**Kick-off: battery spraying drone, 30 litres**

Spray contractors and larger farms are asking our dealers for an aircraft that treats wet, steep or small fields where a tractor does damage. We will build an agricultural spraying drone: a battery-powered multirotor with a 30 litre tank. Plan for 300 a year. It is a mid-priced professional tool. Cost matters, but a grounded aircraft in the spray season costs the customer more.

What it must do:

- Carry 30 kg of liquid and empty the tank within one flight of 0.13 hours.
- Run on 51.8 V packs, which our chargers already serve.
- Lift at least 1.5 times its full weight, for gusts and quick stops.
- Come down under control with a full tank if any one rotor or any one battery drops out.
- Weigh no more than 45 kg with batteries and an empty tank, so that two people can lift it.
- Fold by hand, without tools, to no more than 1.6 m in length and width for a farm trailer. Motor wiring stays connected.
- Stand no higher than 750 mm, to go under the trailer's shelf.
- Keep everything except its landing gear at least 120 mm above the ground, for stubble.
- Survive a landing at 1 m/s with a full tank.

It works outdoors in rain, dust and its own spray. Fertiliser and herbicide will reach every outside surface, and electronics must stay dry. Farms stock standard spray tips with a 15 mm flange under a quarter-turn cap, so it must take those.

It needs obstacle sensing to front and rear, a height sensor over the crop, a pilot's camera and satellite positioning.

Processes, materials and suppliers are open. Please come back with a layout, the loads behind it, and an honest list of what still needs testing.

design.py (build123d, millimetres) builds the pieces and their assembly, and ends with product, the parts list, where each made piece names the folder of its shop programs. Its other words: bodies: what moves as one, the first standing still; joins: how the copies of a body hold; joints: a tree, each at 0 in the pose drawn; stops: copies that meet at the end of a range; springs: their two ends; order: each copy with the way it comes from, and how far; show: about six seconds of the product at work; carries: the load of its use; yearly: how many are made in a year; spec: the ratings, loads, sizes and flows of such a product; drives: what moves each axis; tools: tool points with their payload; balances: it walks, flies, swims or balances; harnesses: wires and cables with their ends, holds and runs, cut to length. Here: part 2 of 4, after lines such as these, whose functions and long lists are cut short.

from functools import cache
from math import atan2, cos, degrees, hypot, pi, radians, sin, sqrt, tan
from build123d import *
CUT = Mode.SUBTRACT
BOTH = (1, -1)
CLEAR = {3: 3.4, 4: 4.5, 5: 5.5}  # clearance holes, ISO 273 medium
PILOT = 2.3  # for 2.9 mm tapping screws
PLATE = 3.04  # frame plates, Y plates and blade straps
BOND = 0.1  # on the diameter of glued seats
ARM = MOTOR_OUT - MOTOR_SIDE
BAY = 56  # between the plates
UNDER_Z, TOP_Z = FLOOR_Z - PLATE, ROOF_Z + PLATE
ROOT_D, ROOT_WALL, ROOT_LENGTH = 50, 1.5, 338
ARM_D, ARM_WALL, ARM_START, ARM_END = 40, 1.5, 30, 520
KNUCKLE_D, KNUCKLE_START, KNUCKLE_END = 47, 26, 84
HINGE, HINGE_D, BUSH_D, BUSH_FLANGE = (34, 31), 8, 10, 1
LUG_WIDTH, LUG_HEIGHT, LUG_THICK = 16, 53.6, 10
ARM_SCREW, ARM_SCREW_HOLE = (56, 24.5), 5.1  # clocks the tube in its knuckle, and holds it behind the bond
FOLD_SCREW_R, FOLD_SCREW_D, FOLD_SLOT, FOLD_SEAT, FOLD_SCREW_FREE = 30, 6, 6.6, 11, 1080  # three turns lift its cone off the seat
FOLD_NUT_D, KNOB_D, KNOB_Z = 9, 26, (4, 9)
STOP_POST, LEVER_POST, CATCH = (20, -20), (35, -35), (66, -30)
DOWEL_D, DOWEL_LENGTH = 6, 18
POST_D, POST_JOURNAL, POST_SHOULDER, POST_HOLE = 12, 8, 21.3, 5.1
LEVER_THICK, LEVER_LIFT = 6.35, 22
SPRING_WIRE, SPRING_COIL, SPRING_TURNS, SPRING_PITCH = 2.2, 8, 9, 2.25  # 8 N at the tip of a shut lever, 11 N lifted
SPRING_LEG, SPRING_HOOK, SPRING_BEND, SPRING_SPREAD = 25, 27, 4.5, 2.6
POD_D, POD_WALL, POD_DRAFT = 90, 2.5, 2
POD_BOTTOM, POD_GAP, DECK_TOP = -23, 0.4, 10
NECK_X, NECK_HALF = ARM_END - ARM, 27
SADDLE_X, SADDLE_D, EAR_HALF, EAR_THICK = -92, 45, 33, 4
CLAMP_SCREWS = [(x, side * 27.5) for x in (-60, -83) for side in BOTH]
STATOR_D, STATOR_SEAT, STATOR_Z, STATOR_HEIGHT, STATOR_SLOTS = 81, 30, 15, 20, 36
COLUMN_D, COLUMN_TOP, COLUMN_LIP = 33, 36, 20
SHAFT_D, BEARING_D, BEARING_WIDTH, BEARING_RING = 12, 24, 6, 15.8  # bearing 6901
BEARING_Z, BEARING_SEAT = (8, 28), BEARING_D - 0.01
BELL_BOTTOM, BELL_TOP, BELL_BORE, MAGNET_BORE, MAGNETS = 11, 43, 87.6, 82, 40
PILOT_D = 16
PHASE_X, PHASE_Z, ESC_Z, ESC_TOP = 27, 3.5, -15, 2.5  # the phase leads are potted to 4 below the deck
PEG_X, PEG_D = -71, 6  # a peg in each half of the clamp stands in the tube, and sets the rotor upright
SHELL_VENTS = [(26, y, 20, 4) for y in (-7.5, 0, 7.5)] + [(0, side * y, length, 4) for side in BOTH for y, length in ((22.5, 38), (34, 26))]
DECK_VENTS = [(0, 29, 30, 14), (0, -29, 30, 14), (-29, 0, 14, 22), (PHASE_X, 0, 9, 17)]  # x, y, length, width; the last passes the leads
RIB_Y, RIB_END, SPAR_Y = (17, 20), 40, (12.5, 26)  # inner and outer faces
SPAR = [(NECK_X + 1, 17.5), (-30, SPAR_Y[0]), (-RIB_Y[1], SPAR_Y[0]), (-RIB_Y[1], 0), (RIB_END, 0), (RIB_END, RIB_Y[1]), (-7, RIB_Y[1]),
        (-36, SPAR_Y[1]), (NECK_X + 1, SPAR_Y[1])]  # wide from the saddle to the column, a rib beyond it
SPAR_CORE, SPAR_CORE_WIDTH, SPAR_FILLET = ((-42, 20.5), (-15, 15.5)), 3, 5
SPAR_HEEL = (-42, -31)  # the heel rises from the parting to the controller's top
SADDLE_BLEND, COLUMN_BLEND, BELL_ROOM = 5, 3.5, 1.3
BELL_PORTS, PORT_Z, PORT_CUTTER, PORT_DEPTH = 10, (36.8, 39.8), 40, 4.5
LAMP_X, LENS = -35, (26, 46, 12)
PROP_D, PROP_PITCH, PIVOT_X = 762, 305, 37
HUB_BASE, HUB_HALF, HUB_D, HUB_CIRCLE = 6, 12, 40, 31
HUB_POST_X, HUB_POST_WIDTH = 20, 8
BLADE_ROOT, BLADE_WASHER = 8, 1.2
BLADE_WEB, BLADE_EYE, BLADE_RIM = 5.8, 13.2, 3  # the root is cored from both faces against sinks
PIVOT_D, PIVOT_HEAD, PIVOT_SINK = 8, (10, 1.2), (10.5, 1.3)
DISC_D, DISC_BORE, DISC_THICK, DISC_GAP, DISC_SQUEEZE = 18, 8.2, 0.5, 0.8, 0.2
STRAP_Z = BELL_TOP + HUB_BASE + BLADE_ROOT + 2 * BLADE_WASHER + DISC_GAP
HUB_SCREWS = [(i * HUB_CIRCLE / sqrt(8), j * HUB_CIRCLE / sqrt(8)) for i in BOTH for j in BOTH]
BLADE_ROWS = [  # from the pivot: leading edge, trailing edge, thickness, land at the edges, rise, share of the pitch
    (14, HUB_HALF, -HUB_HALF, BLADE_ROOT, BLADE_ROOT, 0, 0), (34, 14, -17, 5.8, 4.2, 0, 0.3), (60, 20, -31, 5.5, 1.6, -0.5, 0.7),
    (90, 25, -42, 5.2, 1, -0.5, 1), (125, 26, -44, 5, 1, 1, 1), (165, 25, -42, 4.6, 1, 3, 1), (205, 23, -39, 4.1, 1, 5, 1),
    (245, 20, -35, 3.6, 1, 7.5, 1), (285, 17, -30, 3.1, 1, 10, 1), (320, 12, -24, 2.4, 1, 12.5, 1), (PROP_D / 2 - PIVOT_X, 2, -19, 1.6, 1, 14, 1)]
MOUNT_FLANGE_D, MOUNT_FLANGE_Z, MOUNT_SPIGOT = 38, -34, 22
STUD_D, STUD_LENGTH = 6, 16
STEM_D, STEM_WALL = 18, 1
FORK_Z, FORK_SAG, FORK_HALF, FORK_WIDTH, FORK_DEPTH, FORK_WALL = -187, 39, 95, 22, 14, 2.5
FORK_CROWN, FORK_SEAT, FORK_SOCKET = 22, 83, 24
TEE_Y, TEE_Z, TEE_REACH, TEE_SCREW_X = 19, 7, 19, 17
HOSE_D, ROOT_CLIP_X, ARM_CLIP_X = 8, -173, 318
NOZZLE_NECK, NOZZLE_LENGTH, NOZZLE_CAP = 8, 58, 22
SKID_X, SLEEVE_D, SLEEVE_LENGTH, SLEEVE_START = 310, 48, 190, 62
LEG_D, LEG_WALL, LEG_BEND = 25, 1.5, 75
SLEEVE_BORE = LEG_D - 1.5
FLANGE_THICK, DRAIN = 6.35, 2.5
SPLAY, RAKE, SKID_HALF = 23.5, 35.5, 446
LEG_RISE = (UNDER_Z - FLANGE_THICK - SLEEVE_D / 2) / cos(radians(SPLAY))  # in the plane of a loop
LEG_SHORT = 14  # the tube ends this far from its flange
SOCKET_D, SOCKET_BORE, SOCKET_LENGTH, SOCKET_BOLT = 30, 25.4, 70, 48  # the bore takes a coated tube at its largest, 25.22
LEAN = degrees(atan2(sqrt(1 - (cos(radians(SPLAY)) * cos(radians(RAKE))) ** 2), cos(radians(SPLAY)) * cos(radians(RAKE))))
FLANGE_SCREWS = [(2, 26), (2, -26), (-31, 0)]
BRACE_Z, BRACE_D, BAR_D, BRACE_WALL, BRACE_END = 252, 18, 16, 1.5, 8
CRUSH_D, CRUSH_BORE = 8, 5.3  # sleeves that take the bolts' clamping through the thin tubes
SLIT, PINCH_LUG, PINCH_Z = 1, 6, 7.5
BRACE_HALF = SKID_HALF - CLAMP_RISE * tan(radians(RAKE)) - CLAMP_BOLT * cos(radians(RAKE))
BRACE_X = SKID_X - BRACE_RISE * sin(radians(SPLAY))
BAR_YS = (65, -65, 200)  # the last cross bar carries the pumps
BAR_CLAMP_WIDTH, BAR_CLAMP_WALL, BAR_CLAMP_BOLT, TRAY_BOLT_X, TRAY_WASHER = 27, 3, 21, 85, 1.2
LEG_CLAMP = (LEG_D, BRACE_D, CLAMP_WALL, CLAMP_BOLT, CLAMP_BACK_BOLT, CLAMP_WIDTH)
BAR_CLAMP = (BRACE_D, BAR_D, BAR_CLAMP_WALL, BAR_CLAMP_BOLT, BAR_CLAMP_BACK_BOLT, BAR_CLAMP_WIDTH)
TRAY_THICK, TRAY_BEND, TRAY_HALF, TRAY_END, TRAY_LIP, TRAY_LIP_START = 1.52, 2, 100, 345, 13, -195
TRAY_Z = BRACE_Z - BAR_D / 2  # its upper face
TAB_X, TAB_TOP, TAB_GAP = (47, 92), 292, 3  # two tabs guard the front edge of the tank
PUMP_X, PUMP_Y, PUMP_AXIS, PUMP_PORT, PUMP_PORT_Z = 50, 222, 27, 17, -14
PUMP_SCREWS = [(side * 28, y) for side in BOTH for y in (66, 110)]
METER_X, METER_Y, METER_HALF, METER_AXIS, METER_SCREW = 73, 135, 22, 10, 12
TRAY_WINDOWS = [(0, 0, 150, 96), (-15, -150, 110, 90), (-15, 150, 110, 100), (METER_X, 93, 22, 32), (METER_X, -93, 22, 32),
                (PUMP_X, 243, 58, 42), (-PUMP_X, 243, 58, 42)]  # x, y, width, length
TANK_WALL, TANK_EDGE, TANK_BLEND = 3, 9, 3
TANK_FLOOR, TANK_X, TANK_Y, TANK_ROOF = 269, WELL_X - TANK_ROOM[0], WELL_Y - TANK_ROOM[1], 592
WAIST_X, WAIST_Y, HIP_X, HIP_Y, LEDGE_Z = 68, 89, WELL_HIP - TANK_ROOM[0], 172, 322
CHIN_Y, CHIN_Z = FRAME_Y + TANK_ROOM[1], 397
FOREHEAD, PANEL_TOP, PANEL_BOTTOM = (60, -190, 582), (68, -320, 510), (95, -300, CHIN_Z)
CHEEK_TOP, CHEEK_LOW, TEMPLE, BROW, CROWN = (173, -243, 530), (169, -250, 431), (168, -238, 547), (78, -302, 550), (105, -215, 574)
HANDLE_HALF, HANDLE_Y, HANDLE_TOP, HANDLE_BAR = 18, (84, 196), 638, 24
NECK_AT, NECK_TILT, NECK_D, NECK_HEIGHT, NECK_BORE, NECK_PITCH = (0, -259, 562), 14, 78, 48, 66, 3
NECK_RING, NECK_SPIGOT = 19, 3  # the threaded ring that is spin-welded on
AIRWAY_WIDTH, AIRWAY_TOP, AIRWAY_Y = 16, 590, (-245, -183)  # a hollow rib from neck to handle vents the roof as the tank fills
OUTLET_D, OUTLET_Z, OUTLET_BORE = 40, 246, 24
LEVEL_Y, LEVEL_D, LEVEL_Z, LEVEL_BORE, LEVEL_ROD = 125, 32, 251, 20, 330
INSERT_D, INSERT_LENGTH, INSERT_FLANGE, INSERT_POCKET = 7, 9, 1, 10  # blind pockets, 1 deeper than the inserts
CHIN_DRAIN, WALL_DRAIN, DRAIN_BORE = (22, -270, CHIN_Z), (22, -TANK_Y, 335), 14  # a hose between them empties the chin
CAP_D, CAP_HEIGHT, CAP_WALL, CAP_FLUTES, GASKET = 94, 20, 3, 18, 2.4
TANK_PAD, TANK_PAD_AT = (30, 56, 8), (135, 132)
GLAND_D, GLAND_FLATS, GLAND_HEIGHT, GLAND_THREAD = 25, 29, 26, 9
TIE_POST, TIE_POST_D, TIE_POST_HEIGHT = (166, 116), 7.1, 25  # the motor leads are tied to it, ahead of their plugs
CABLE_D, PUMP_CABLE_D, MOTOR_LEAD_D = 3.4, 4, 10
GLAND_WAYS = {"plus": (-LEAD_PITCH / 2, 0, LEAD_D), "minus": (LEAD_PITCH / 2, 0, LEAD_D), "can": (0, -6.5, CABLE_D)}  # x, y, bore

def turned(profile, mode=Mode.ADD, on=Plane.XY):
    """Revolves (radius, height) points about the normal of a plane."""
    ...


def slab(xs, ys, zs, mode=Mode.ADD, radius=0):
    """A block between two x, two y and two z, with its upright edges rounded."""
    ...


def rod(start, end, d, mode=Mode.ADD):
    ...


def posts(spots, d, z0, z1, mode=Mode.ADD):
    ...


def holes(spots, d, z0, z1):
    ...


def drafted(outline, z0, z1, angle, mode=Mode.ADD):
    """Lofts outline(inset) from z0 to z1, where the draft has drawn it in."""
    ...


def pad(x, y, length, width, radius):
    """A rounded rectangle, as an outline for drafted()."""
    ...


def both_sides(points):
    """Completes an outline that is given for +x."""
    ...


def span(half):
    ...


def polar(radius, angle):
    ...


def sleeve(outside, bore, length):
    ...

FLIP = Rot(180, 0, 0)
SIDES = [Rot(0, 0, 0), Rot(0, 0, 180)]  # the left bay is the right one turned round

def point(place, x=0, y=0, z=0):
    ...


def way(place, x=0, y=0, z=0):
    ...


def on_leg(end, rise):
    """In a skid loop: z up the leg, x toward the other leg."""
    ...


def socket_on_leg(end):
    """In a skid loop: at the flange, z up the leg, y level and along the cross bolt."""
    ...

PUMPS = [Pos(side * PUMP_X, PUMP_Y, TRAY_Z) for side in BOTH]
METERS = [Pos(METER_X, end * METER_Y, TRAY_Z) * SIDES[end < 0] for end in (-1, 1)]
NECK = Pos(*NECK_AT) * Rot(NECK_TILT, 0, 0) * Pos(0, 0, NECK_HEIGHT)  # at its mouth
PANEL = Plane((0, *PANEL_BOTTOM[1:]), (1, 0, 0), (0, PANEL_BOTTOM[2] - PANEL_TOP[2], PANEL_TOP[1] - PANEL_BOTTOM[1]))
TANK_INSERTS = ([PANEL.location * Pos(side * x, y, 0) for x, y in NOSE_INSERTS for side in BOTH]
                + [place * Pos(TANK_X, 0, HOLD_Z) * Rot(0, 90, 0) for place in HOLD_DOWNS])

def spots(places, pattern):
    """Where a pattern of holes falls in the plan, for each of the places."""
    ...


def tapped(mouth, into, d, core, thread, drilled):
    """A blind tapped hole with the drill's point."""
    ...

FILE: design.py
def make_lock_lever():
    """The safety catch behind the fold screw: it snaps over the catch pin as the arm is spread. The fork round the stop post ends its swing."""
    catch, stop = Vector(CATCH) - Vector(LEVER_POST), Vector(STOP_POST) - Vector(LEVER_POST)
    with BuildPart() as piece:
        with BuildSketch() as plan:
            Polygon((-5, -8), (45, -8), (70, -12), (71, -4), (55, 1), (37, 13), (22, 11), (6, 8), polar(25, 106), polar(28, 146), polar(25, 186),
                    align=None)
            fillet(plan.vertices(), 2.5)
            Circle(10.5)
            Circle(POST_JOURNAL / 2 + 0.1, mode=CUT)
            for pin, d, swing in ((catch, DOWEL_D + 0.5, 30), (stop, POST_JOURNAL + 0.2, LEVER_LIFT)):
                with BuildLine(mode=Mode.PRIVATE) as track:
                    CenterArc((0, 0), pin.length, degrees(atan2(pin.Y, pin.X)), swing)
                SlotArc(track.edges()[0], d, mode=CUT)
            with Locations(Rot(0, 0, degrees(atan2(stop.Y, stop.X))) * Pos(stop.length, -POST_JOURNAL / 2 - 0.1)):
                Rectangle(12, 17, align=Align.MIN, mode=CUT)
        extrude(amount=LEVER_THICK)
    return piece.part


SPRING_WRAP = 360 * SPRING_TURNS - 90 - 2 * SPRING_SPREAD
SPRING_HALF = SPRING_PITCH * SPRING_WRAP / 720
SPRING_LEGS = [turn * Rot(0, 0, 45 - SPRING_SPREAD) for turn in (FLIP, Pos())]


def make_lock_spring():
    """A torsion spring on the levers' post; each leg hooks behind one lever."""
    r, half = SPRING_WIRE / 2, SPRING_HALF + SPRING_WIRE / 2 + 0.02
    with BuildPart() as leg:
        with BuildLine() as path:
            FilletPolyline(*[(x, -SPRING_COIL, z) for x, z in ((0, SPRING_HALF), (SPRING_LEG, SPRING_HALF), (SPRING_LEG, SPRING_HOOK))],
                           radius=SPRING_BEND)
        with BuildSketch(Plane(path.wire() @ 0, z_dir=path.wire() % 0)):
            Circle(r)
        sweep(path=path.wire())
    with BuildPart() as piece:
        turned([(SPRING_COIL + i * (r + 0.02), j * half) for i, j in ((-1, -1), (1, -1), (1, 1), (-1, 1))])
        with Locations(*SPRING_LEGS):
            add(leg.part)
    return piece.part


# ---------------------------------------------------------------- pods and motors

def pod_plan(wall=0):
    """The round pod with its neck toward the arm, as an outline for drafted()."""
    def outline(inset):
        inset += wall
        with BuildSketch() as plan:
            Circle(POD_D / 2 - inset, mode=Mode.ADD)
            Rectangle(-NECK_X - inset, 2 * (NECK_HALF - inset), align=(Align.MAX, Align.CENTER))
            fillet(plan.vertices().filter_by_position(Axis.X, -40, -20), 8 + inset)
        return plan.sketch
    return outline


def half_saddle(side, z0):
    """Half of the clamp round the arm tube, with its ears, on that side of the parting at z0."""
    end = NECK_X + POD_WALL + 1
    plan = pad((SADDLE_X + end) / 2, 0, end - SADDLE_X, 2 * EAR_HALF, 4)
    with BuildPart() as saddle:
        rod((SADDLE_X - 1, 0, 0), (end + 1, 0, 0), SADDLE_D)
        slab((SADDLE_X - 1, end + 1), span(EAR_HALF + 1), (z0, z0 + side * EAR_THICK))
        drafted(plan, z0, side * SADDLE_D, POD_DRAFT, Mode.INTERSECT)
    return saddle.part


def pod_room(mouth, floor, spars=None):
    with BuildPart() as room:
        drafted(pod_plan(POD_WALL), mouth, floor, POD_DRAFT + 0.5)
        corners = []
        if spars:
            add(spars, mode=CUT)
            corners = [e for e in room.edges(Select.NEW) if e.bounding_box().size.Z > (floor - mouth) / 2]  # where they meet the wall
        fillet([*corners, *room.edges().group_by(Axis.Z)[-1 if floor > mouth else 0]], 1)
    return room.part


def peg(side):
    turned([(0, ARM_D / 2 + 1), (PEG_D / 2 + 0.05, ARM_D / 2 + 1), (PEG_D / 2 - 0.1, ARM_D / 2 - 2), (0, ARM_D / 2 - 2)],
           on=Plane((PEG_X, 0, 0), z_dir=(0, 0, side)))


CAST_STOCK = 0.4


def base_spars(under):
    """Two cored spars under the deck, tied round the column's foot, carry the rotor's lift and rocking moment to the saddle."""
    with BuildPart() as spars:
        with BuildSketch(Plane((0, 0, under), (1, 0, 0), (0, 0, -1))) as plan:
            Polygon(*SPAR, align=None)
            mirror(about=Plane.XZ)
            fillet([v for v in plan.vertices() if abs(v.X + RIB_Y[1]) < 0.01 and abs(v.Y) > 1], SPAR_FILLET)
            SlotCenterPoint((RIB_END, 0), (0, 0), 2 * RIB_Y[0], mode=CUT)
        extrude(amount=under, taper=POD_DRAFT + 1)
        with BuildSketch(Plane.XZ):
            Polygon((SPAR_HEEL[0], 0), (POD_D / 2, 0), (POD_D / 2, ESC_TOP), (SPAR_HEEL[1], ESC_TOP), align=None)
        extrude(amount=POD_D / 2, both=True, mode=CUT)
        with BuildSketch():
            SlotArc(Edge.make_line(*SPAR_CORE), SPAR_CORE_WIDTH)
            mirror(about=Plane.XZ)
        extrude(amount=under, taper=POD_DRAFT + 1, mode=CUT)
    return spars.part


@cache
def motor_base_casting():
    under, rim = DECK_TOP - POD_WALL, POD_D / 2 + BELL_ROOM
    with BuildPart() as piece:
        drafted(pod_plan(), 0, DECK_TOP, POD_DRAFT)
        add(half_saddle(1, 0))
        deck = piece.faces().filter_by(Plane.XY).sort_by(Axis.Z)[-1]
        fillet([e for e in deck.edges() if e.center().X < -POD_D / 2 and abs(e.center().Y) < SADDLE_D / 2], SADDLE_BLEND)
        turned([(0, DECK_TOP), (rim - 0.8, DECK_TOP), (rim, DECK_TOP + 0.8), (rim + 0.2, DECK_TOP + SADDLE_BLEND),
                (0, DECK_TOP + SADDLE_BLEND)], CUT)  # the blend clears the bell
        add(pod_room(0, under, base_spars(under)), mode=CUT)
        rod((SADDLE_X - 1, 0, 0), (NECK_X, 0, 0), ARM_D, CUT)
        turned([(0, 0), (ARM_D / 2, 0), (0, 0.8)], CUT, Plane.YZ.offset(NECK_X))  # draft on the tube's end wall
        seat, bore = STATOR_SEAT / 2 + CAST_STOCK, BEARING_D / 2 - CAST_STOCK
        turned([(0, DECK_TOP), (COLUMN_D / 2 + 0.3, DECK_TOP),
                (COLUMN_D / 2, STATOR_Z + CAST_STOCK), (seat + 0.5, STATOR_Z + CAST_STOCK), (seat, COLUMN_TOP), (0, COLUMN_TOP)])
        fillet(piece.edges(Select.LAST).group_by(Axis.Z)[0], COLUMN_BLEND)
        lip = BEARING_Z[1] + BEARING_WIDTH - CAST_STOCK
        turned([(0, under), (bore, under), (bore - 0.9, lip), (COLUMN_LIP / 2 - CAST_STOCK, lip), (COLUMN_LIP / 2 - 0.7, COLUMN_TOP),
                (0, COLUMN_TOP)], CUT)
        for vent in DECK_VENTS:
            drafted(pad(*vent, 4), under, DECK_TOP, 6, CUT)
        peg(1)
    return piece.part


def make_motor_base():
    with BuildPart() as piece:
        add(motor_base_casting())
        turned([(STATOR_SEAT / 2 - 0.02, STATOR_Z), (COLUMN_D, STATOR_Z), (COLUMN_D, COLUMN_TOP), (STATOR_SEAT / 2 - 0.02, COLUMN_TOP)], CUT)
        holes([(0, 0)], BEARING_SEAT, 0, BEARING_Z[1] + BEARING_WIDTH)
        holes([(0, 0)], COLUMN_LIP, 0, COLUMN_TOP)
        holes(CLAMP_SCREWS, CLEAR[4], 0, EAR_THICK)
    return piece.part


SHELL_BOSS_Z = -9.5


@cache
def pod_shell_casting():
    floor = POD_BOTTOM + POD_WALL
    with BuildPart() as piece:
        drafted(pod_plan(), -POD_GAP, POD_BOTTOM, POD_DRAFT)
        fillet([e for e in piece.edges().group_by(Axis.Z)[0] if e.center().X > NECK_X + 2], 2.5)
        add(half_saddle(-1, -POD_GAP))
        for x, y in CLAMP_SCREWS:
            drafted(pad(x, y * 0.91, 9, 14, 4), -POD_GAP - 1, SHELL_BOSS_Z, POD_DRAFT)
        add(pod_room(-POD_GAP, floor), mode=CUT)
        rod((SADDLE_X - 1, 0, 0), (NECK_X, 0, 0), ARM_D, CUT)
        rod((NECK_X - 1, 0, 0), (NECK_X + 6, 0, 0), ARM_D - 2 * ARM_WALL, CUT)
        turned([(0, floor), (7.5, floor), (7, ESC_Z), (0, ESC_Z)])  # takes the drop, and with four ribs cools the controller
        for y in (*span(17), *span(28)):
            drafted(pad(-1, y, 40, 4, 1.5), floor, ESC_Z, 5)
        for vent in SHELL_VENTS:
            drafted(pad(*vent, 1.8), floor, POD_BOTTOM, 6, CUT)
        peg(-1)
        drafted(pad(LAMP_X, 0, 10, 32, 3), floor, POD_BOTTOM, 6, CUT)
    return piece.part


def make_pod_shell():
    with BuildPart() as piece:
        add(pod_shell_casting())
        holes(CLAMP_SCREWS, 4, SHELL_BOSS_Z, 0)
        holes([(0, 0)], STUD_D, POD_BOTTOM, ESC_Z)
    return piece.part


LENS_WALL = 2


def make_lens():
    length, width, height = LENS
    with BuildPart() as piece:
        drafted(pad(0, 0, length, width, 10), 0, height, 8)
        fillet(piece.edges().group_by(Axis.Z)[-1], 3)
        drafted(pad(0, 0, length - 2 * LENS_WALL, width - 2 * LENS_WALL, 10 - LENS_WALL), 0, height - LENS_WALL, 8, CUT)
        fillet(piece.faces().filter_by(Plane.XY).sort_by(Axis.Z)[-2].edges(), 1)
        holes([(0, 0)], 1.5, 0, height)  # drain
    return piece.part


BELL_CROWN, BELL_BOSS, BELL_NOSE = BELL_TOP - 2.5, BELL_TOP - 6, BEARING_Z[1] + BEARING_WIDTH
MAGNET_TOP, BELL_FILLET = STATOR_Z + STATOR_HEIGHT + 1, 2
BELL_OUTSIDE = [(POD_D / 2, BELL_BOTTOM), (POD_D / 2, BELL_TOP - 2), (POD_D / 2 - 2, BELL_TOP)]
BELL_INSIDE = [(SHAFT_D / 2 - 0.02, BELL_TOP), (SHAFT_D / 2 - 0.02, BELL_NOSE), (7.7, BELL_NOSE), (7.9, BELL_BOSS), (HUB_D / 2, BELL_BOSS),
               (HUB_D / 2 + 1, BELL_CROWN),
               (BELL_BORE / 2 - 1.6, BELL_CROWN), (BELL_BORE / 2 - 1.3, MAGNET_TOP), (BELL_BORE / 2, MAGNET_TOP), (BELL_BORE / 2, BELL_BOTTOM)]


PORT_R = POD_D / 2 - PORT_DEPTH + PORT_CUTTER / 2


def make_bell():
    """The webs between its ports fling air out, and so draw 3 L/s through shell, controller, deck and windings.

    It is balanced to G6.3 with its magnets, shaft and hub; blades are paired within 0.2 g."""
    with BuildPart() as piece:
        turned(BELL_OUTSIDE + BELL_INSIDE)
        fillet(piece.edges().filter_by(GeomType.CIRCLE).filter_by_position(Axis.Z, BELL_CROWN - 0.1, BELL_CROWN + 0.1), BELL_FILLET)
        holes(HUB_SCREWS, 4, BELL_BOSS, BELL_TOP)
        holes([polar(PORT_R, 360 * k / BELL_PORTS) for k in range(BELL_PORTS)], PORT_CUTTER, *PORT_Z)
    return piece.part


SHAFT_THREAD, SHAFT_DRILL = 12.5, 14.5
SHAFT_FOOT = BEARING_Z[0] + 0.4  # short of the bearing's face, so that the screw clamps the inner rings
SHAFT_PROFILE = [(0, SHAFT_FOOT), (SHAFT_D / 2 - 0.5, SHAFT_FOOT), (SHAFT_D / 2, SHAFT_FOOT + 0.8), (SHAFT_D / 2, BELL_TOP),
                 (PILOT_D / 2 - 0.03, BELL_TOP),
                 (PILOT_D / 2 - 0.03, BELL_TOP + 2.5), (PILOT_D / 2 - 0.5, BELL_TOP + 3), (0, BELL_TOP + 3)]


def make_shaft():
    """Its head takes the lift from the bell and centres the propeller hub."""
    with BuildPart() as piece:
        turned(SHAFT_PROFILE)
        tapped((0, 0, SHAFT_FOOT), (0, 0, 1), 5, 4.2, SHAFT_THREAD, SHAFT_DRILL)
    return piece.part


SPACER = (BEARING_D - 0.2, 21, BEARING_Z[1] - BEARING_Z[0] - BEARING_WIDTH)
SHAFT_SPACER = (15.4, 12.5, SPACER[2])


def make_bearing_spacer():
    return sleeve(*SPACER)


def make_shaft_spacer():
    """Carries the shaft screw's clamping past the balls."""
    return sleeve(*SHAFT_SPACER)


# ---------------------------------------------------------------- propellers

def make_hub():
    height = STRAP_Z - BELL_TOP
    with BuildPart() as piece:
        with BuildSketch() as plan:
            SlotCenterToCenter(2 * PIVOT_X, 2 * HUB_HALF)
            Circle(HUB_D / 2)
            fillet([v for v in plan.vertices() if abs(v.X) < HUB_D / 2 and abs(v.Y) > 1], 3.5)
        extrude(amount=HUB_BASE)
        with BuildSketch():
            with GridLocations(2 * HUB_POST_X, 0, 2, 1):
                Rectangle(HUB_POST_WIDTH, 2 * HUB_HALF)
        extrude(amount=height)
        holes([(0, 0)], PILOT_D, 0, height)
        holes(HUB_SCREWS, CLEAR[4], 0, height)
        holes(both_sides([(HUB_POST_X, 0)]), 4, 0, height)
        holes(both_sides([(PIVOT_X, 0)]), PIVOT_D - 0.02, 0, height)
        holes(both_sides([(PIVOT_X, 0)]), PIVOT_SINK[0], 0, PIVOT_SINK[1])
    return piece.part


PIVOT_LENGTH = round(STRAP_Z + PLATE - BELL_TOP - PIVOT_SINK[1] + 0.5, 1)
PIVOT_PROFILE = [(0, PIVOT_LENGTH), (PIVOT_D / 2 - 0.4, PIVOT_LENGTH), (PIVOT_D / 2, PIVOT_LENGTH - 0.5), (PIVOT_D / 2, 0),
                 (PIVOT_HEAD[0] / 2, 0), (PIVOT_HEAD[0] / 2, -PIVOT_HEAD[1]), (0, -PIVOT_HEAD[1])]


def make_pivot_pin():
    """Pressed in from below: its head is shut in between hub and bell, so it can leave neither way."""
    with BuildPart() as piece:
        turned(PIVOT_PROFILE)
    return piece.part


def make_disc_spring():
    """Drawn higher than its gap: it presses the thrust washer on the blade's root with about 130 N."""
    low, high = -DISC_SQUEEZE, DISC_GAP - DISC_THICK
    with BuildPart() as piece:
        turned([(DISC_D / 2, low), (DISC_D / 2, low + DISC_THICK), (DISC_BORE / 2, high + DISC_THICK), (DISC_BORE / 2, high)])
    return piece.part


STRAP_EYE = PIVOT_D + 0.07


def make_strap():
    """Its reamed eyes tie the tops of the pivot pins against the blades' pull, 3.4 kN at full speed."""
    with BuildPart() as piece:
        with BuildSketch():
            SlotCenterToCenter(2 * PIVOT_X, 2 * HUB_HALF)
        extrude(amount=PLATE)
        holes(both_sides([(HUB_POST_X, 0)]), CLEAR[4], 0, PLATE)
        holes(both_sides([(PIVOT_X, 0)]), STRAP_EYE, 0, PLATE)
    return piece.part


def chord_line(row, hand):
    """Leading and trailing edge of a blade section, on the propeller's helix."""
    x, lead, trail, _, _, rise, share = row
    slope = share * PROP_PITCH / (2 * pi * (x + PIVOT_X))
    return [Vector(x, hand * y, rise + slope * y) for y in (lead, trail)]


def blade_section(row, hand):
    """A flat-bottomed aerofoil with a land at both edges."""
    (lead, trail), (thick, land) = chord_line(row, hand), row[3:5]
    half = Vector(0, 0, land / 2)
    camber = ((0, 0), (0.1, 0.62), (0.32, 1), (0.65, 0.68), (1, 0))
    back = Edge.make_spline([lead + (trail - lead) * s + half + Vector(0, 0, (thick - land) * h) for s, h in camber],
                            parameters=[s for s, _ in camber])
    return Face(Wire([back, *Wire.make_polygon([trail + half, trail - half, lead - half, lead + half], close=False).edges()]))


def blade(hand):
    with BuildPart() as piece:
        with BuildSketch():
            Circle(HUB_HALF)
            Rectangle(BLADE_ROWS[0][0], 2 * HUB_HALF, align=(Align.MIN, Align.CENTER))
            Circle(PIVOT_D / 2 + 0.1, mode=CUT)
        extrude(amount=BLADE_ROOT / 2, both=True)
        loft([blade_section(row, hand) for row in BLADE_ROWS])
        for face in BOTH:
            with BuildSketch(Plane.XY.offset(face * BLADE_WEB / 2)):
                SlotCenterPoint((BLADE_ROWS[1][0] / 4, 0), (0, 0), 2 * (HUB_HALF - BLADE_RIM))
                Circle(BLADE_EYE / 2, mode=CUT)
            extrude(amount=face * BLADE_ROOT, mode=CUT)
    return piece.part


def make_blade_ccw():
    return blade(1)


def make_blade_cw():
    return blade(-1)


# ---------------------------------------------------------------- nozzle drops

MOUNT_THREAD, MOUNT_DRILL = 11, 13
MOUNT_TOP = [(0, POD_BOTTOM), (11, POD_BOTTOM), (11, MOUNT_FLANGE_Z + 4), (MOUNT_FLANGE_D / 2, MOUNT_FLANGE_Z + 4)]
MOUNT_FOOT = [(MOUNT_FLANGE_D / 2, MOUNT_FLANGE_Z), (STEM_D / 2 - STEM_WALL - BOND, MOUNT_FLANGE_Z),
              (STEM_D / 2 - STEM_WALL - BOND, MOUNT_FLANGE_Z - MOUNT_SPIGOT + 1),
              (STEM_D / 2 - 2, MOUNT_FLANGE_Z - MOUNT_SPIGOT), (0, MOUNT_FLANGE_Z - MOUNT_SPIGOT)]


def make_drop_mount():
    with BuildPart() as piece:
        turned(MOUNT_TOP + MOUNT_FOOT)
        tapped((0, 0, POD_BOTTOM), (0, 0, -1), STUD_D, 5, MOUNT_THREAD, MOUNT_DRILL)
    return piece.part


def make_stem():
    return sleeve(STEM_D, STEM_D - 2 * STEM_WALL, MOUNT_FLANGE_Z - FORK_Z)


def under_fork(drop, reach=130):
    """All that lies more than drop below the fork's arched back."""
    with BuildPart() as below:
        with BuildSketch(Plane.XZ):
            Polygon(*both_sides([(reach, -90), (reach, -FORK_SAG - drop), (FORK_SEAT - drop / 4, -FORK_SAG - drop), (FORK_CROWN - drop / 4, -drop)]),
                    align=None)
        extrude(amount=40, both=True)
    return below.part


def fork_body(wall=0):
    """The outside of the fork's channel, or with wall the room inside it."""
    low = -FORK_SAG - FORK_DEPTH - 1
    with BuildPart() as body:
        drafted(pad(0, 0, 2 * FORK_HALF + FORK_WIDTH - 2 * wall, FORK_WIDTH - 2 * wall, FORK_WIDTH / 2 - 0.5 - wall), low, 1, 1)
        add(under_fork(wall), mode=Mode.INTERSECT)
    return body.part


def make_fork():
    with BuildPart() as piece:
        add(fork_body())
        turned([(0, -FORK_DEPTH), (12.2, -FORK_DEPTH), (11.4, FORK_SOCKET), (0, FORK_SOCKET)])
        add(under_fork(FORK_DEPTH), mode=CUT)
        add(fork_body(FORK_WALL), mode=CUT)
        turned([(0, 0), (STEM_D / 2 + 0.03, 0), (STEM_D / 2 + 0.25, FORK_SOCKET), (0, FORK_SOCKET)], CUT)
        turned([(0, -1), (3, -1), (2.8, -8), (0, -8)], on=Plane((TEE_SCREW_X, 0, 0)))
        holes([(TEE_SCREW_X, 0)], PILOT, -8, 0)
        holes(both_sides([(FORK_HALF, 0)]), 12.3, -FORK_SAG - FORK_WALL, -FORK_SAG)
    return piece.part


# ---------------------------------------------------------------- landing gear

SKID_DOWN = -Vector(0, cos(radians(SPLAY)), sin(radians(SPLAY)))


def make_skid_loop():
    tops = [point(on_leg(end, LEG_RISE), z=-LEG_SHORT) for end in BOTH]
    with BuildPart() as piece:
        with BuildLine() as path:
            FilletPolyline(tops[0], (SKID_HALF, 0), (-SKID_HALF, 0), tops[1], radius=LEG_BEND)
        with BuildSketch(Plane(tops[0], z_dir=way(on_leg(1, LEG_RISE), z=-1))):
            Circle(LEG_D / 2)
            Circle(LEG_D / 2 - LEG_WALL, mode=CUT)
        sweep(path=path.wire())
        for end in BOTH:
            rod(point(socket_on_leg(end), 0, -LEG_D, -SOCKET_BOLT), point(socket_on_leg(end), 0, LEG_D, -SOCKET_BOLT), CLEAR[5], CUT)
        rod((0, 0, 0), SKID_DOWN * LEG_D, DRAIN, CUT)
    return piece.part


def make_skid_sleeve():
    return sleeve(SLEEVE_D, SLEEVE_BORE, SLEEVE_LENGTH)


def make_leg_socket():
    with BuildPart() as piece:
        with Locations((0, 0, -SOCKET_LENGTH)):
            add(sleeve(SOCKET_D, SOCKET_BORE, SOCKET_LENGTH + SOCKET_D))
        split(bisect_by=Plane.XY.rotated((0, LEAN, 0)), keep=Keep.BOTTOM)
        rod((0, -SOCKET_D, -SOCKET_BOLT), (0, SOCKET_D, -SOCKET_BOLT), CLEAR[5], CUT)
    return piece.part


def make_leg_flange():
    with BuildPart() as piece:
        with BuildSketch():
            Polygon(FLANGE_SCREWS[0], FLANGE_SCREWS[2], FLANGE_SCREWS[1], (16, -6), (16, 6), align=None)
            offset(amount=8)
        extrude(amount=FLANGE_THICK)
        holes(FLANGE_SCREWS, CLEAR[5], 0, FLANGE_THICK)
        holes([(0, 0)], 12, 0, FLANGE_THICK)  # vents the weld
    return piece.part


def clamp_section(gripped, held, wall, bolt, back_bolt):
    with BuildSketch() as section:
        Circle(gripped / 2 + wall)
        with Locations((0, held / 2)):
            Rectangle(bolt + 8, wall, align=Align.MIN)
        Rectangle(5 - back_bolt, PINCH_LUG, align=(Align.MAX, Align.MIN))
        Circle(gripped / 2, mode=CUT)
        split(bisect_by=Plane.ZX.offset(SLIT / 2))
    return section.sketch


def half_clamp(gripped, held, wall, bolt, back_bolt, width):
    """Two of them grip one tube, and hold the end of another between their long ears."""
    with BuildPart() as piece:
        extrude(clamp_section(gripped, held, wall, bolt, back_bolt), width / 2, both=True)
        for x, z, d in ((bolt, 0, CLEAR[5]), (back_bolt, PINCH_Z, CLEAR[4]), (back_bolt, -PINCH_Z, 4)):
            rod((x, 0, z), (x, gripped, z), d, CUT)
    return piece.part


def make_leg_clamp():
    return half_clamp(*LEG_CLAMP)


def make_bar_clamp():
    return half_clamp(*BAR_CLAMP)


BRACE_BOLTS = span(BRACE_HALF)
BAR_BOLTS = (*span(BRACE_X - BAR_CLAMP_BOLT), *span(TRAY_BOLT_X))


def strut(d, bolts):
    with BuildPart() as piece:
        with BuildSketch(Plane.YZ):
            Circle(d / 2)
            Circle(d / 2 - BRACE_WALL, mode=CUT)
        extrude(amount=max(bolts) + BRACE_END, both=True)
        holes([(x, 0) for x in bolts], CRUSH_D + BOND, -d, d)
    return piece.part


def make_brace():
    return strut(BRACE_D, BRACE_BOLTS)


def make_cross_bar():
    return strut(BAR_D, BAR_BOLTS)


TAB_Y = -TANK_Y - TAB_GAP  # the tabs' inner face
TRAY_BOLTS = [(i * TRAY_BOLT_X, y) for i in BOTH for y in BAR_YS]
TRAY_SCREWS = spots(PUMPS, PUMP_SCREWS) + spots(METERS, [(0, y) for y in span(METER_SCREW)])


def tray_floor():
    """The flat of the belly tray, up to where its bends begin."""
    with BuildSketch() as plan:
        with Locations((0, TAB_Y + TRAY_BEND)):
            Rectangle(2 * (TRAY_HALF - TRAY_BEND - TRAY_THICK), TRAY_END - TAB_Y - TRAY_BEND, align=(Align.CENTER, Align.MIN))
        for x, y, width, length in TRAY_WINDOWS:
            with Locations((x, y)):
                RectangleRounded(width, length, 6, mode=CUT)
        for where, d in ((TRAY_BOLTS, CLEAR[5]), (TRAY_SCREWS, CLEAR[4])):
            with Locations(*where):
                Circle(d / 2, mode=CUT)
    return plan.sketch


def flange(root, width, height):
    """A right-angled flange of the tray. root: on the inside of the bend, x outward, y the way it rises."""
    with BuildSketch(root) as section:
        with Locations((0, TRAY_BEND)):
            Circle(TRAY_BEND + TRAY_THICK)
            Circle(TRAY_BEND, mode=CUT)
            Rectangle(10, 10, align=(Align.MIN, Align.MAX), mode=Mode.INTERSECT)
        with Locations((TRAY_BEND, TRAY_BEND)):
            Rectangle(TRAY_THICK, height - TRAY_BEND, align=Align.MIN)
    extrude(section.sketch, width / 2, both=True)


def make_belly_tray():
    with BuildPart() as piece:
        extrude(tray_floor(), -TRAY_THICK)
        for side in BOTH:
            edge = (side * (TRAY_HALF - TRAY_BEND - TRAY_THICK), (TRAY_LIP_START + TRAY_END) / 2, -TRAY_THICK)
            flange(Plane(edge, (side, 0, 0), (0, side, 0)), TRAY_END - TRAY_LIP_START, TRAY_LIP - TRAY_THICK)
            flange(Plane((side * sum(TAB_X) / 2, TAB_Y + TRAY_BEND, 0), (0, -1, 0), (-1, 0, 0)), TAB_X[1] - TAB_X[0], TAB_TOP - TRAY_Z)
    return piece.part


# ---------------------------------------------------------------- tank

def across(corner):
    """The same corner on the middle plane."""
    return (0, *corner[1:])


LOBE_FACETS = [  # three corners of each facet of the nose, on its +x side
    (across(PANEL_TOP), PANEL_TOP, PANEL_BOTTOM), (PANEL_TOP, PANEL_BOTTOM, CHEEK_TOP), (across(PANEL_TOP), PANEL_TOP, BROW),
    (PANEL_TOP, CHEEK_TOP, BROW), (across(BROW), BROW, FOREHEAD), (across(FOREHEAD), FOREHEAD, (0, -110, TANK_ROOF)),
    (BROW, TEMPLE, CROWN), (TEMPLE, CROWN, (TEMPLE[0], -WAIST_Y, 562)), (CHEEK_LOW, CHEEK_TOP, (CHEEK_TOP[0], -WAIST_Y, CHEEK_TOP[2])),
    ((110, -290, CHIN_Z), (110, -CHIN_Y, CHIN_Z), CHEEK_LOW)]


def tank_shoulders():
    """The faceted upper body, less the radius of its edges; the tail repeats the nose."""
    with BuildPart() as block:
        slab(span(200), span(350), (CHIN_Z + TANK_EDGE, TANK_ROOF - TANK_EDGE))
        for corners in LOBE_FACETS:
            for i, j in ((i, j) for i in BOTH for j in BOTH):
                a, b, c = (Vector(i * x, j * y, z) for x, y, z in corners)
                normal = (b - a).cross(c - a).normalized()
                normal *= 1 if normal.dot(Vector(0, 0, TOP_Z) - a) > 0 else -1
                split(bisect_by=Plane(a + normal * TANK_EDGE, z_dir=normal))
    return block.part

@cache
def tank_core():
    """Shoulders that rest on the frame, a chin in front, hips that hang through the frame, and a pocket for each battery."""
    e, blend = TANK_EDGE, TANK_EDGE + TANK_BLEND
    seat = TOP_Z + TANK_PAD[2] + e
    with BuildSketch(Plane.XY.offset(TANK_FLOOR + e)) as hips:
        side = [(TANK_X - e, TANK_Y - e), (TANK_X - e, HIP_Y + 2), (HIP_X - e, WAIST_Y + e + blend + 3)]
        Polygon(*both_sides([(x, -y) for x, y in side] + side[::-1]), align=None)
        fillet([v for v in hips.vertices() if abs(v.Y) > HIP_Y + 3], 3)
        fillet([v for v in hips.vertices() if abs(v.Y) < HIP_Y + 3], 16)
    with BuildPart() as under:
        slab(span(300), (-CHIN_Y - e, 400), (TANK_FLOOR + e, seat))
        extrude(hips.sketch, TANK_ROOF, mode=CUT)
        fillet([edge for edge in under.edges().group_by(Axis.Z)[-1] if abs(edge.center().X) < 200 and edge.center().Y < 300], blend)
    with BuildPart() as pocket:
        slab((WAIST_X - e, 300), span(WAIST_Y + e), (LEDGE_Z - e, 700))
        fillet(pocket.edges(), blend)
    with BuildPart() as core:
        add(tank_shoulders())
        add(under.part, mode=CUT)
        extrude(hips.sketch, CHIN_Z - TANK_FLOOR)
        with Locations(*SIDES):
            add(pocket.part, mode=CUT)
    return core.part


def tank_handle(wall):
    near, far = HANDLE_Y
    with BuildPart() as handle:
        with BuildLine(Plane.YZ) as path:
            half = HANDLE_BAR / 2
            FilletPolyline((near + half, 565), (near + half, HANDLE_TOP - half), (far - half - 8, HANDLE_TOP - half - 6), (far - half + 4, 565),
                           radius=20)
        with BuildSketch(Plane((0, near + half, 565))):
            RectangleRounded(2 * (HANDLE_HALF - wall), HANDLE_BAR - 2 * wall, TANK_EDGE - wall)
        sweep(path=path.wire())
    return handle.part


def tank_airway(wall):
    with BuildPart() as rib:
        with BuildSketch(Plane.XZ.offset(-AIRWAY_Y[1])):
            with Locations((0, NECK_AT[2])):
                SlotOverall(2 * (AIRWAY_TOP - NECK_AT[2] - wall), AIRWAY_WIDTH - 2 * wall, rotation=90)
        extrude(amount=AIRWAY_Y[1] - AIRWAY_Y[0])
    return rib.part


NOSE_GROOVES = [  # across and up the ribbed face, from the middle outward; they run out at its edges
    [(110, 106)], [(110, 94)], [(110, 76)], [(13, 62), (23, 58), (44, 58), (54, 55), (110, 55)], [(13, 30), (23, 35), (44, 35), (54, 31), (110, 31)],
    [(110, 12)]]
GROOVE_RADIUS, GROOVE_DEPTH, BADGE = 4, 1.4, (46, 30, 15)


def nose_groove(half, wall):
    """A round bead in the nose. Inside, the wall follows it."""
    with BuildPart() as groove:
        with BuildLine(PANEL.offset(GROOVE_RADIUS - GROOVE_DEPTH)) as path:
            corners = both_sides(half[::-1])
            FilletPolyline(*corners, radius=14) if len(half) > 1 else Line(*corners)
        with BuildSketch(Plane(path.wire() @ 0, PANEL.z_dir, path.wire() % 0)):
            Circle(GROOVE_RADIUS + wall)
        sweep(path=path.wire())
    return groove.part


def up_facet(x, foot, head):
    """A bead's ends and outward way on a middle facet of the nose."""
    foot, rise = Vector(x, *foot[1:]), Vector(across(head)) - Vector(across(foot))
    return foot + rise.normalized() * 8, foot + rise - rise.normalized() * 8, Vector(1, 0, 0).cross(rise)


BEADS = [  # on the +x side: under the battery, up the front corner, and over the brow beside the filler
    *[((HIP_X, -75, z), (HIP_X, 75, z), (1, 0, 0)) for z in (284, 295, 306)], ((90, -TANK_Y, 286), (90, -TANK_Y, 402), (0, -1, 0)),
    up_facet(60, PANEL_TOP, BROW), up_facet(60, BROW, FOREHEAD)]


def bead(start, end, out, wall):
    """A straight round-ended groove. Inside, the wall follows it."""
    along, out, r = Vector(end) - Vector(start), Vector(out).normalized(), GROOVE_RADIUS + wall
    middle = Vector(start) + along / 2 + out * (GROOVE_RADIUS - GROOVE_DEPTH)
    with BuildPart() as groove:
        with BuildSketch(Plane(middle, along, along.cross(out))):
            SlotCenterToCenter(along.length, 2 * r)
            split(bisect_by=Plane.ZX)
        revolve(axis=Axis(middle, along))
        mirror(about=Plane.YZ)
    return groove.part


def tank_boss(y, d, z, flare, wall):
    """A boss under the floor, to which a flange is spin-welded; flare is the radius and depth of the cone that leads into it."""
    with BuildSketch(Plane.XZ.offset(-y)) as section:
        corners = both_sides([(d / 2, z), (d / 2, TANK_FLOOR - flare[1]), (flare[0], TANK_FLOOR + 1), (flare[0], TANK_FLOOR + 20)])
        Polygon(*corners, align=None)
        fillet(section.vertices().group_by(Axis.Y)[1], TANK_BLEND)
        if wall:
            offset(amount=-wall, kind=Kind.INTERSECTION)
        chamfer(section.vertices().group_by(Axis.Y)[0], 1)
        split(bisect_by=Plane.YZ)
    revolve(section.sketch, Axis((0, y, 0), (0, 0, 1)))


@cache
def tank_skin(wall=0):
    """The tank as moulded, or with wall the room inside it."""
    with BuildPart() as skin:
        add(tank_core())
        offset(amount=TANK_EDGE - wall, kind=Kind.ARC)
        with Locations(*SIDES):
            add(tank_handle(wall))
        fillet(skin.edges(Select.NEW), TANK_BLEND + wall)
        r, top, lead = NECK_D / 2 - wall, -NECK_RING - wall, 0.5 + wall / 6
        turned([(0, -NECK_HEIGHT - 20), (r, -NECK_HEIGHT - 20), (r, top - lead), (r - lead, top), (0, top)], on=Plane(NECK))
        fillet(skin.edges(Select.NEW), TANK_BLEND + wall)
        add(tank_airway(wall))
        fillet(skin.edges(Select.NEW), TANK_BLEND + wall)
        tank_boss(0, OUTLET_D, OUTLET_Z, (54, 8), wall)
        tank_boss(LEVEL_Y, LEVEL_D, LEVEL_Z, (32, 3), wall)
        add([nose_groove(half, wall) for half in NOSE_GROOVES], mode=CUT)
        with BuildSketch(PANEL):
            with Locations((0, BADGE[0])):
                SlotOverall(BADGE[1] + wall, BADGE[2] + wall)
        extrude(amount=-0.6 - wall, mode=CUT)
        add([bead(*line, wall) for line in BEADS], mode=CUT)
        for seat in TANK_INSERTS:  # pull-out pins in the mould: the wall closes round and behind them, and is never pierced
            r, deep = INSERT_D / 2 + wall, INSERT_POCKET + wall
            turned([(0, 2), (r + wall / 4, 2), (r, 0.3 + wall / 2 - deep), (r - 0.3 - wall / 2, -deep), (0, -deep)], CUT, Plane(seat))
    return skin.part


def make_tank():
    with BuildPart() as piece:
        add(tank_skin())
        add(tank_skin(TANK_WALL), mode=CUT)
        rod(point(NECK), point(NECK, z=-NECK_RING - 6), NECK_BORE, CUT)
        holes([(0, 0)], OUTLET_BORE, OUTLET_Z, OUTLET_Z + 6)
        holes([(0, LEVEL_Y)], LEVEL_BORE, LEVEL_Z, LEVEL_Z + 6)
        for spot, inward in ((CHIN_DRAIN, UP), (WALL_DRAIN, REAR)):
            rod(spot, Vector(spot) + Vector(inward) * 6, DRAIN_BORE, CUT)
    return piece.part


THROAT, THREAD_DEPTH = NECK_BORE - 5, 1.85
NECK_PROFILE = [(NECK_D / 2 - THREAD_DEPTH, 0), (NECK_D / 2, -THREAD_DEPTH), (NECK_D / 2, -NECK_RING)]


def make_filler_neck():
    with BuildPart() as piece:
        spigot, foot = NECK_BORE / 2 - 0.05, -NECK_RING - NECK_SPIGOT
        turned([(THROAT / 2, 0), *NECK_PROFILE, (spigot, -NECK_RING), (spigot, foot), (THROAT / 2, foot)])
    return piece.part


CAP_VENT, CAP_RIM, CAP_RELIEF, GASKET_SEAT = 6, CAP_D / 2 - 1.3, 6, 1


@cache
def filler_cap_moulding():
    """A threaded collar inside a fluted rim. Its origin is the face that presses the gasket."""
    skirt, bore = CAP_WALL - CAP_HEIGHT, NECK_D / 2
    with BuildPart() as piece:
        turned([(0, skirt), (CAP_RIM, skirt), (CAP_RIM - 0.3, CAP_WALL - 1.5), (CAP_RIM - 1.8, CAP_WALL), (0, CAP_WALL)])
        with BuildPart(mode=Mode.PRIVATE) as flute:
            drafted(pad(CAP_D / 2 - 2, 0, 4, 6, 1.2), skirt, CAP_WALL - 3, 1.5)
        with PolarLocations(0, CAP_FLUTES):
            add(flute.part)
        with BuildPart(mode=Mode.PRIVATE) as spoke:
            drafted(pad(24, 0, 32, 2, 0.8), CAP_WALL, CAP_WALL + 2, 8)
        with PolarLocations(0, 6):
            add(spoke.part)
        turned([(0, skirt), (bore - 1.5, skirt), (bore - 1.7, 0), (0, 0)], CUT)
        turned([(bore + 2, skirt), (CAP_RIM - 1.5, skirt), (CAP_RIM - 1.8, 0), (bore + 2.3, 0)], CUT)
        holes([(0, 0)], CAP_VENT, 0, CAP_WALL)
    return piece.part


def make_filler_cap():
    with BuildPart() as piece:
        add(filler_cap_moulding())
        holes([(0, 0)], NECK_D, -CAP_HEIGHT, -GASKET_SEAT)
    return piece.part


def make_tank_pad():
    with BuildPart() as piece:
        slab(span(TANK_PAD[0] / 2), span(TANK_PAD[1] / 2), (0, TANK_PAD[2]), radius=5)
    return piece.part


def make_cap_gasket():
    return sleeve(NECK_D - 2.8, THROAT + 5, GASKET)


# ---------------------------------------------------------------- bought parts

@cache
def screw(d, length, head_d, head_height, key, domed=False):
    with BuildPart() as piece:
        rim = [(head_d / 2, head_height * 0.15), (head_d * 0.44, head_height * 0.45), (head_d * 0.26, head_height)] if domed else [
            (head_d / 2, head_height * 0.9), (head_d * 0.45, head_height)]
        turned([(0, -length), (d * 0.39, -length), (d / 2, d * 0.12 - length), (d / 2, 0), (head_d / 2, 0), *rim, (0, head_height)])
        with BuildSketch(Plane.XY.offset(head_height)):
            RegularPolygon(key / 2, 6, major_radius=False)
        extrude(amount=-head_height * 0.55, mode=CUT)
    return piece.part


def cap_screw(d, length):
    return screw(d, length, 1.5 * d + 1, d, {3: 2.5, 4: 3, 5: 4}[d])  # ISO 4762


def button_screw(d, length):
    return screw(d, length, 1.9 * d, 0.55 * d, {3: 2, 4: 2.5, 5: 3}[d], True)  # ISO 7380


def tapping_screw():
    return screw(2.9, 9.5, 5.5, 2.4, 2, True)


def nut(d, flats, height, collar=0):
    with BuildPart() as piece:
        with BuildSketch():
            RegularPolygon(flats / 2, 6, major_radius=False)
        extrude(amount=height)
        if collar:
            posts([(0, 0)], flats - 0.6, height, height + collar)
        holes([(0, 0)], d, 0, height + collar)
    return piece.part


def ring(profile):
    with BuildPart() as piece:
        turned(profile)
    return piece.part


def clinch_nut(d, shank, body, height):
    return ring([(d / 2, -0.9), (shank / 2, -0.9), (shank / 2, 0), (body / 2, 0), (body / 2, height), (d / 2, height)])


def make_tie_post():
    return ring([(0, 0), (TIE_POST_D / 2, 0), (TIE_POST_D / 2, TIE_POST_HEIGHT), (2, TIE_POST_HEIGHT), (2, 12), (0, 12)])


def make_hinge_bush():
    return ring([(HINGE_D / 2, -10), (BUSH_D / 2 + 0.02, -10), (BUSH_D / 2 + 0.02, 0), (7.5, 0), (7.5, BUSH_FLANGE), (HINGE_D / 2, BUSH_FLANGE)])


def make_tube_bush():
    """Guards the cables at the inner end of a root tube."""
    bore = ROOT_D / 2 - ROOT_WALL
    return ring([(bore - 1, -8), (bore + 0.02, -8), (bore + 0.02, 0), (bore + 1.2, 0), (bore + 1.2, 1), (bore - 0.3, 1), (bore - 1, 0.3)])


SEAL_LENGTH, SEAL_SQUEEZE, SEAL_LANE, POD_LANE = 8, 1.2, 13, -9


def tube_seal(bore, lanes):
    """A rubber bung that shuts a tube and grips the motor leads."""
    with BuildPart() as piece:
        turned([(0, 0), (bore / 2, 0), (bore / 2 + SEAL_SQUEEZE, -2), (bore / 2 + SEAL_SQUEEZE, -4), (bore / 2 - 1, -SEAL_LENGTH), (0, -SEAL_LENGTH)])
        holes(lanes, MOTOR_LEAD_D, -SEAL_LENGTH, 0)
    return piece.part


def make_arm_bush():
    """The leads slide over it as the arm folds."""
    bore, step = ARM_D / 2 - ARM_WALL, ARM_START - KNUCKLE_START
    return ring([(bore - 1.2, 1.5), (bore - 0.8, 0.4), (bore, 0), (ARM_D / 2 - 0.98, 0), (ARM_D / 2 - 0.98, step), (bore, step), (bore, 12),
                 (bore - 0.5, 12), (bore - 1.2, 10)])


def make_arm_tube():
    """Bought cut, and drilled in one jig for the knuckle's screw and the pod's pegs."""
    with BuildPart() as piece:
        rod((ARM_START, 0, 0), (ARM_END, 0, 0), ARM_D)
        rod((ARM_START, 0, 0), (ARM_END, 0, 0), ARM_D - 2 * ARM_WALL, CUT)
        rod((ARM_SCREW[0], 0, 0), (*ARM_SCREW, 0), ARM_SCREW_HOLE, CUT)
        holes([(ARM + PEG_X, 0)], PEG_D + 0.1, -ARM_D, ARM_D)
    return piece.part


FOLD_NUT_FLANGE = (BAY - LUG_HEIGHT) / 2


def make_fold_nut():
    """The fold screw draws its flange against the quadrant plate."""
    r, shank, foot = FOLD_SCREW_D / 2, FOLD_NUT_D / 2 + 0.02, -FOLD_NUT_FLANGE - LUG_THICK
    return ring([(r, foot), (shank - 0.3, foot), (shank, foot + 0.5), (shank, -FOLD_NUT_FLANGE), (7.5, -FOLD_NUT_FLANGE), (7.5, 0), (r + 0.3, 0),
                 (r + 0.3, -1), (r, -1)])


def make_gland():
    with BuildPart() as piece:
        turned([(0, -PLATE), (GLAND_D / 2, -PLATE), (GLAND_D / 2, 7), (13, 7), (13, GLAND_HEIGHT - 6), (10, GLAND_HEIGHT), (0, GLAND_HEIGHT)])
        posts([(0, 0)], GLAND_D, -GLAND_THREAD, 0)
        add(nut(GLAND_D, GLAND_FLATS, 5))
        for x, y, d in GLAND_WAYS.values():
            holes([(x, y)], d, 0, GLAND_HEIGHT)
        holes([(0, 0)], GLAND_D - 4, -GLAND_THREAD, 10)
    return piece.part


def make_e_clip():
    with BuildPart() as piece:
        add(sleeve(12, 6, 0.7))
        slab((0, 6), span(2.6), (0, 0.7), CUT)
    return piece.part


def make_stator():
    """Wound stack on its spoked hub."""
    with BuildPart() as piece:
        with BuildSketch():
            Circle(STATOR_D / 2)
            Circle(STATOR_SEAT / 2, mode=CUT)
            with PolarLocations(STATOR_D / 2, STATOR_SLOTS, 180 / STATOR_SLOTS):
                Rectangle(20, 1.2, mode=CUT)
            with PolarLocations(21, 8, 22.5):
                Circle(3.5, mode=CUT)
        extrude(amount=STATOR_HEIGHT)
        with BuildSketch(Plane.XY.offset(-3)):
            with PolarLocations(35, STATOR_SLOTS):
                Rectangle(8, 4)
        extrude(amount=STATOR_HEIGHT + 6)
        slab((PHASE_X - 3.5, PHASE_X + 3.5), span(7.5), (PHASE_Z - STATOR_Z, 0), radius=3)  # potted lead-out
    return piece.part


def make_magnet_ring():
    with BuildPart() as piece:
        with BuildSketch():
            Circle((BELL_BORE - BOND) / 2)
            Circle(MAGNET_BORE / 2, mode=CUT)
            with PolarLocations(MAGNET_BORE / 2, MAGNETS):
                Rectangle(3, 1, mode=CUT)
        extrude(amount=-STATOR_HEIGHT - 2)
    return piece.part


ESC_D, ESC_HALF, ESC_BACK, ESC_PADS = 76, 32, -30, 10


def make_speed_controller():
    """Round and potted in an aluminium case of 59 cm3, with a bay for the phase leads and a lamp that reaches into the lens."""
    with BuildPart() as piece:
        posts([(0, 0)], ESC_D, ESC_Z, ESC_TOP)
        slab((ESC_BACK, ESC_D), span(ESC_HALF), (ESC_Z, ESC_TOP), Mode.INTERSECT)
        slab((ESC_PADS, ESC_D), span(11), (ESC_Z, ESC_TOP), CUT, 2)
        slab((LAMP_X - 3, ESC_BACK + 4), span(13), (ESC_Z - 3, ESC_Z))
        slab((LAMP_X - 3, LAMP_X + 3), span(13), (POD_BOTTOM - 2, ESC_Z - 2))
        posts([(LAMP_X, y) for y in (-9, 0, 9)], 5, POD_BOTTOM - 5, POD_BOTTOM - 2)
    return piece.part


def make_nozzle_body():
    """M12 x 1 neck with a push-in port, and a diaphragm drip stop on its side."""
    with BuildPart() as piece:
        turned([(0, NOZZLE_NECK), (6, NOZZLE_NECK), (6, -FORK_WALL), (7.8, -FORK_WALL), (7.8, -FORK_DEPTH - 1), (9.5, -FORK_DEPTH - 2),
                (9.5, -NOZZLE_LENGTH - 10), (0, -NOZZLE_LENGTH - 10)])
        turned([(0, 0), (9, 0), (9, 13), (13.5, 14), (13.5, 25), (11, 28), (6, 28), (5.5, 37), (0, 37)], on=Plane((0, 0, -43), z_dir=(1, 0, 0)))
        for k in range(6):
            y, z = polar(13.5, 60 * k + 30)
            rod((15, y, z - 43), (24, y, z - 43), 4)
        holes([(0, 0)], 5, -NOZZLE_LENGTH - 10, NOZZLE_NECK)
        holes([(0, 0)], 11, -NOZZLE_LENGTH - 10, -NOZZLE_LENGTH + 6)
    return piece.part


def make_nozzle_cap():
    with BuildPart() as piece:
        turned([(0, 0), (12, 0), (13, -2), (13, -14), (9, -NOZZLE_CAP), (0, -NOZZLE_CAP)])
        slab(span(15.5), span(2), (-14, -3), radius=1)
        turned([(0, 0), (9.5, 0), (9.5, -13), (5.5, -13), (5.5, -NOZZLE_CAP), (0, -NOZZLE_CAP)], CUT)
    return piece.part


def make_spray_tip():
    """Hollow-cone tip with its 15 mm flange and strainer."""
    return ring([(4, 4), (5, 4), (5, -10), (7.5, -10), (7.5, -13), (5.4, -13), (5.4, -25), (3, -29), (0.8, -29), (0.8, -26), (4, -22)])


def make_fork_tee():
    with BuildPart() as piece:
        rod((-TEE_REACH, TEE_Y, TEE_Z), (TEE_REACH, TEE_Y, TEE_Z), 13)
        posts([(0, TEE_Y)], 12.6, TEE_Z, TEE_Z + TEE_REACH)
        slab((TEE_SCREW_X - 4, TEE_SCREW_X + 4), (-4, TEE_Y), (0, 2.5), radius=2)
        holes([(TEE_SCREW_X, 0)], 3.2, 0, 3)
        rod((-TEE_REACH, TEE_Y, TEE_Z), (TEE_REACH, TEE_Y, TEE_Z), 6, CUT)
        holes([(0, TEE_Y)], 5.6, TEE_Z, TEE_Z + TEE_REACH)
    return piece.part


CLIP_DROP = 17


def hose_clip(tube_d):
    """A strap round the tube, with an eye for the hose under it."""
    with BuildPart() as piece:
        with BuildSketch(Plane.YZ):
            eye = (0, -tube_d / 2 - CLIP_DROP)
            Circle(tube_d / 2 + 1.2)
            Rectangle(6, -eye[1], align=(Align.CENTER, Align.MAX))
            with Locations(eye):
                Circle(HOSE_D / 2 + 2)
                Circle(HOSE_D / 2, mode=CUT)
            Circle(tube_d / 2, mode=CUT)
        extrude(amount=3.5, both=True)
    return piece.part


def make_pump():
    """Diaphragm head with two push-in elbows under it, and the motor behind."""
    with BuildPart() as piece:
        slab(span(35), (0, 54), (0, 56), radius=8)
        rod((0, 54, PUMP_AXIS), (0, 139, PUMP_AXIS), 48)
        slab(span(35), (50, 118), (0, 8), radius=4)
        for x in span(PUMP_PORT):
            posts([(x, 28)], 20, PUMP_PORT_Z - 10, 0)
            rod((x, 28, PUMP_PORT_Z), (x, 6, PUMP_PORT_Z), 18)
            rod((x, 28, PUMP_PORT_Z), (x, 6, PUMP_PORT_Z), 6, CUT)
            holes([(x, 28)], 7, PUMP_PORT_Z - 4, 12)
        slab(span(24), (18, 34), (8, 14), CUT)
        rod((0, 40, PUMP_AXIS), (0, 139, PUMP_AXIS), 8.06, CUT)
        rod((0, 69.9, PUMP_AXIS), (0, 120.1, PUMP_AXIS), 27, CUT)
        holes(PUMP_SCREWS, 4, 0, 8)
    return piece.part


def make_pump_rotor():
    with BuildPart() as piece:
        rod((0, 41, PUMP_AXIS), (0, 138, PUMP_AXIS), 8)
        rod((0, 70, PUMP_AXIS), (0, 120, PUMP_AXIS), 26)
    return piece.part


METER_ELBOW, METER_TEE, METER_INLET_Z = -40, 36, -4


def make_flow_meter():
    """With its push-in elbow, which points down through the tray, and its outlet tee."""
    with BuildPart() as piece:
        slab(span(16), span(METER_HALF), (0, 21), radius=4)
        for d, mode in ((14, Mode.ADD), (5, CUT)):
            rod((0, METER_ELBOW, METER_AXIS), (0, METER_TEE, METER_AXIS), d - 1, mode)
            rod((-TEE_REACH, METER_TEE, METER_AXIS), (TEE_REACH, METER_TEE, METER_AXIS), d, mode)
            posts([(0, METER_ELBOW)], d, METER_INLET_Z, METER_AXIS + d / 2, mode)
        holes([(0, y) for y in span(METER_SCREW)], 4, 0, 7.5)
    return piece.part


FILTER_PORT, SUCTION_D, SUCTION_GRIP = (11, 42, -14), 12, 18


def make_outlet_filter():
    """Spin-welded into the sump; a mesh thimble stands in the tank, and two push-in ports point aft."""
    x, y, z = FILTER_PORT
    with BuildPart() as piece:
        turned([(0, -24), (21, -24), (22, -4), (OUTLET_D / 2, -3), (OUTLET_D / 2, 0), (OUTLET_BORE / 2 - 0.05, 0), (OUTLET_BORE / 2 - 0.05, 3),
                (10, 30), (9, 30), (9, -6), (18, -8), (18, -21), (0, -21)])
        for side in BOTH:
            rod((side * x, 8, z), (side * x, y, z), SUCTION_D + 7)
            rod((side * x, 0, z), (side * x, y, z), 8, CUT)
            rod((side * x, y - SUCTION_GRIP, z), (side * x, y, z), SUCTION_D, CUT)
    return piece.part


DRAIN_LENGTH, CHIN_REACH, WALL_REACH = 21, 18, 3


def drain_fitting(reach):
    """A spin-weld flange round a push-in port for the 8 mm hose, which stands out by reach."""
    r, bore = DRAIN_BORE / 2 - 0.05, HOSE_D / 2
    return ring([(3, reach - DRAIN_LENGTH), (r, reach - DRAIN_LENGTH), (r, 0), (10, 0), (10, 2), (r, 2), (r, reach), (bore, reach),
                 (bore, reach - 15), (3, reach - 15)])
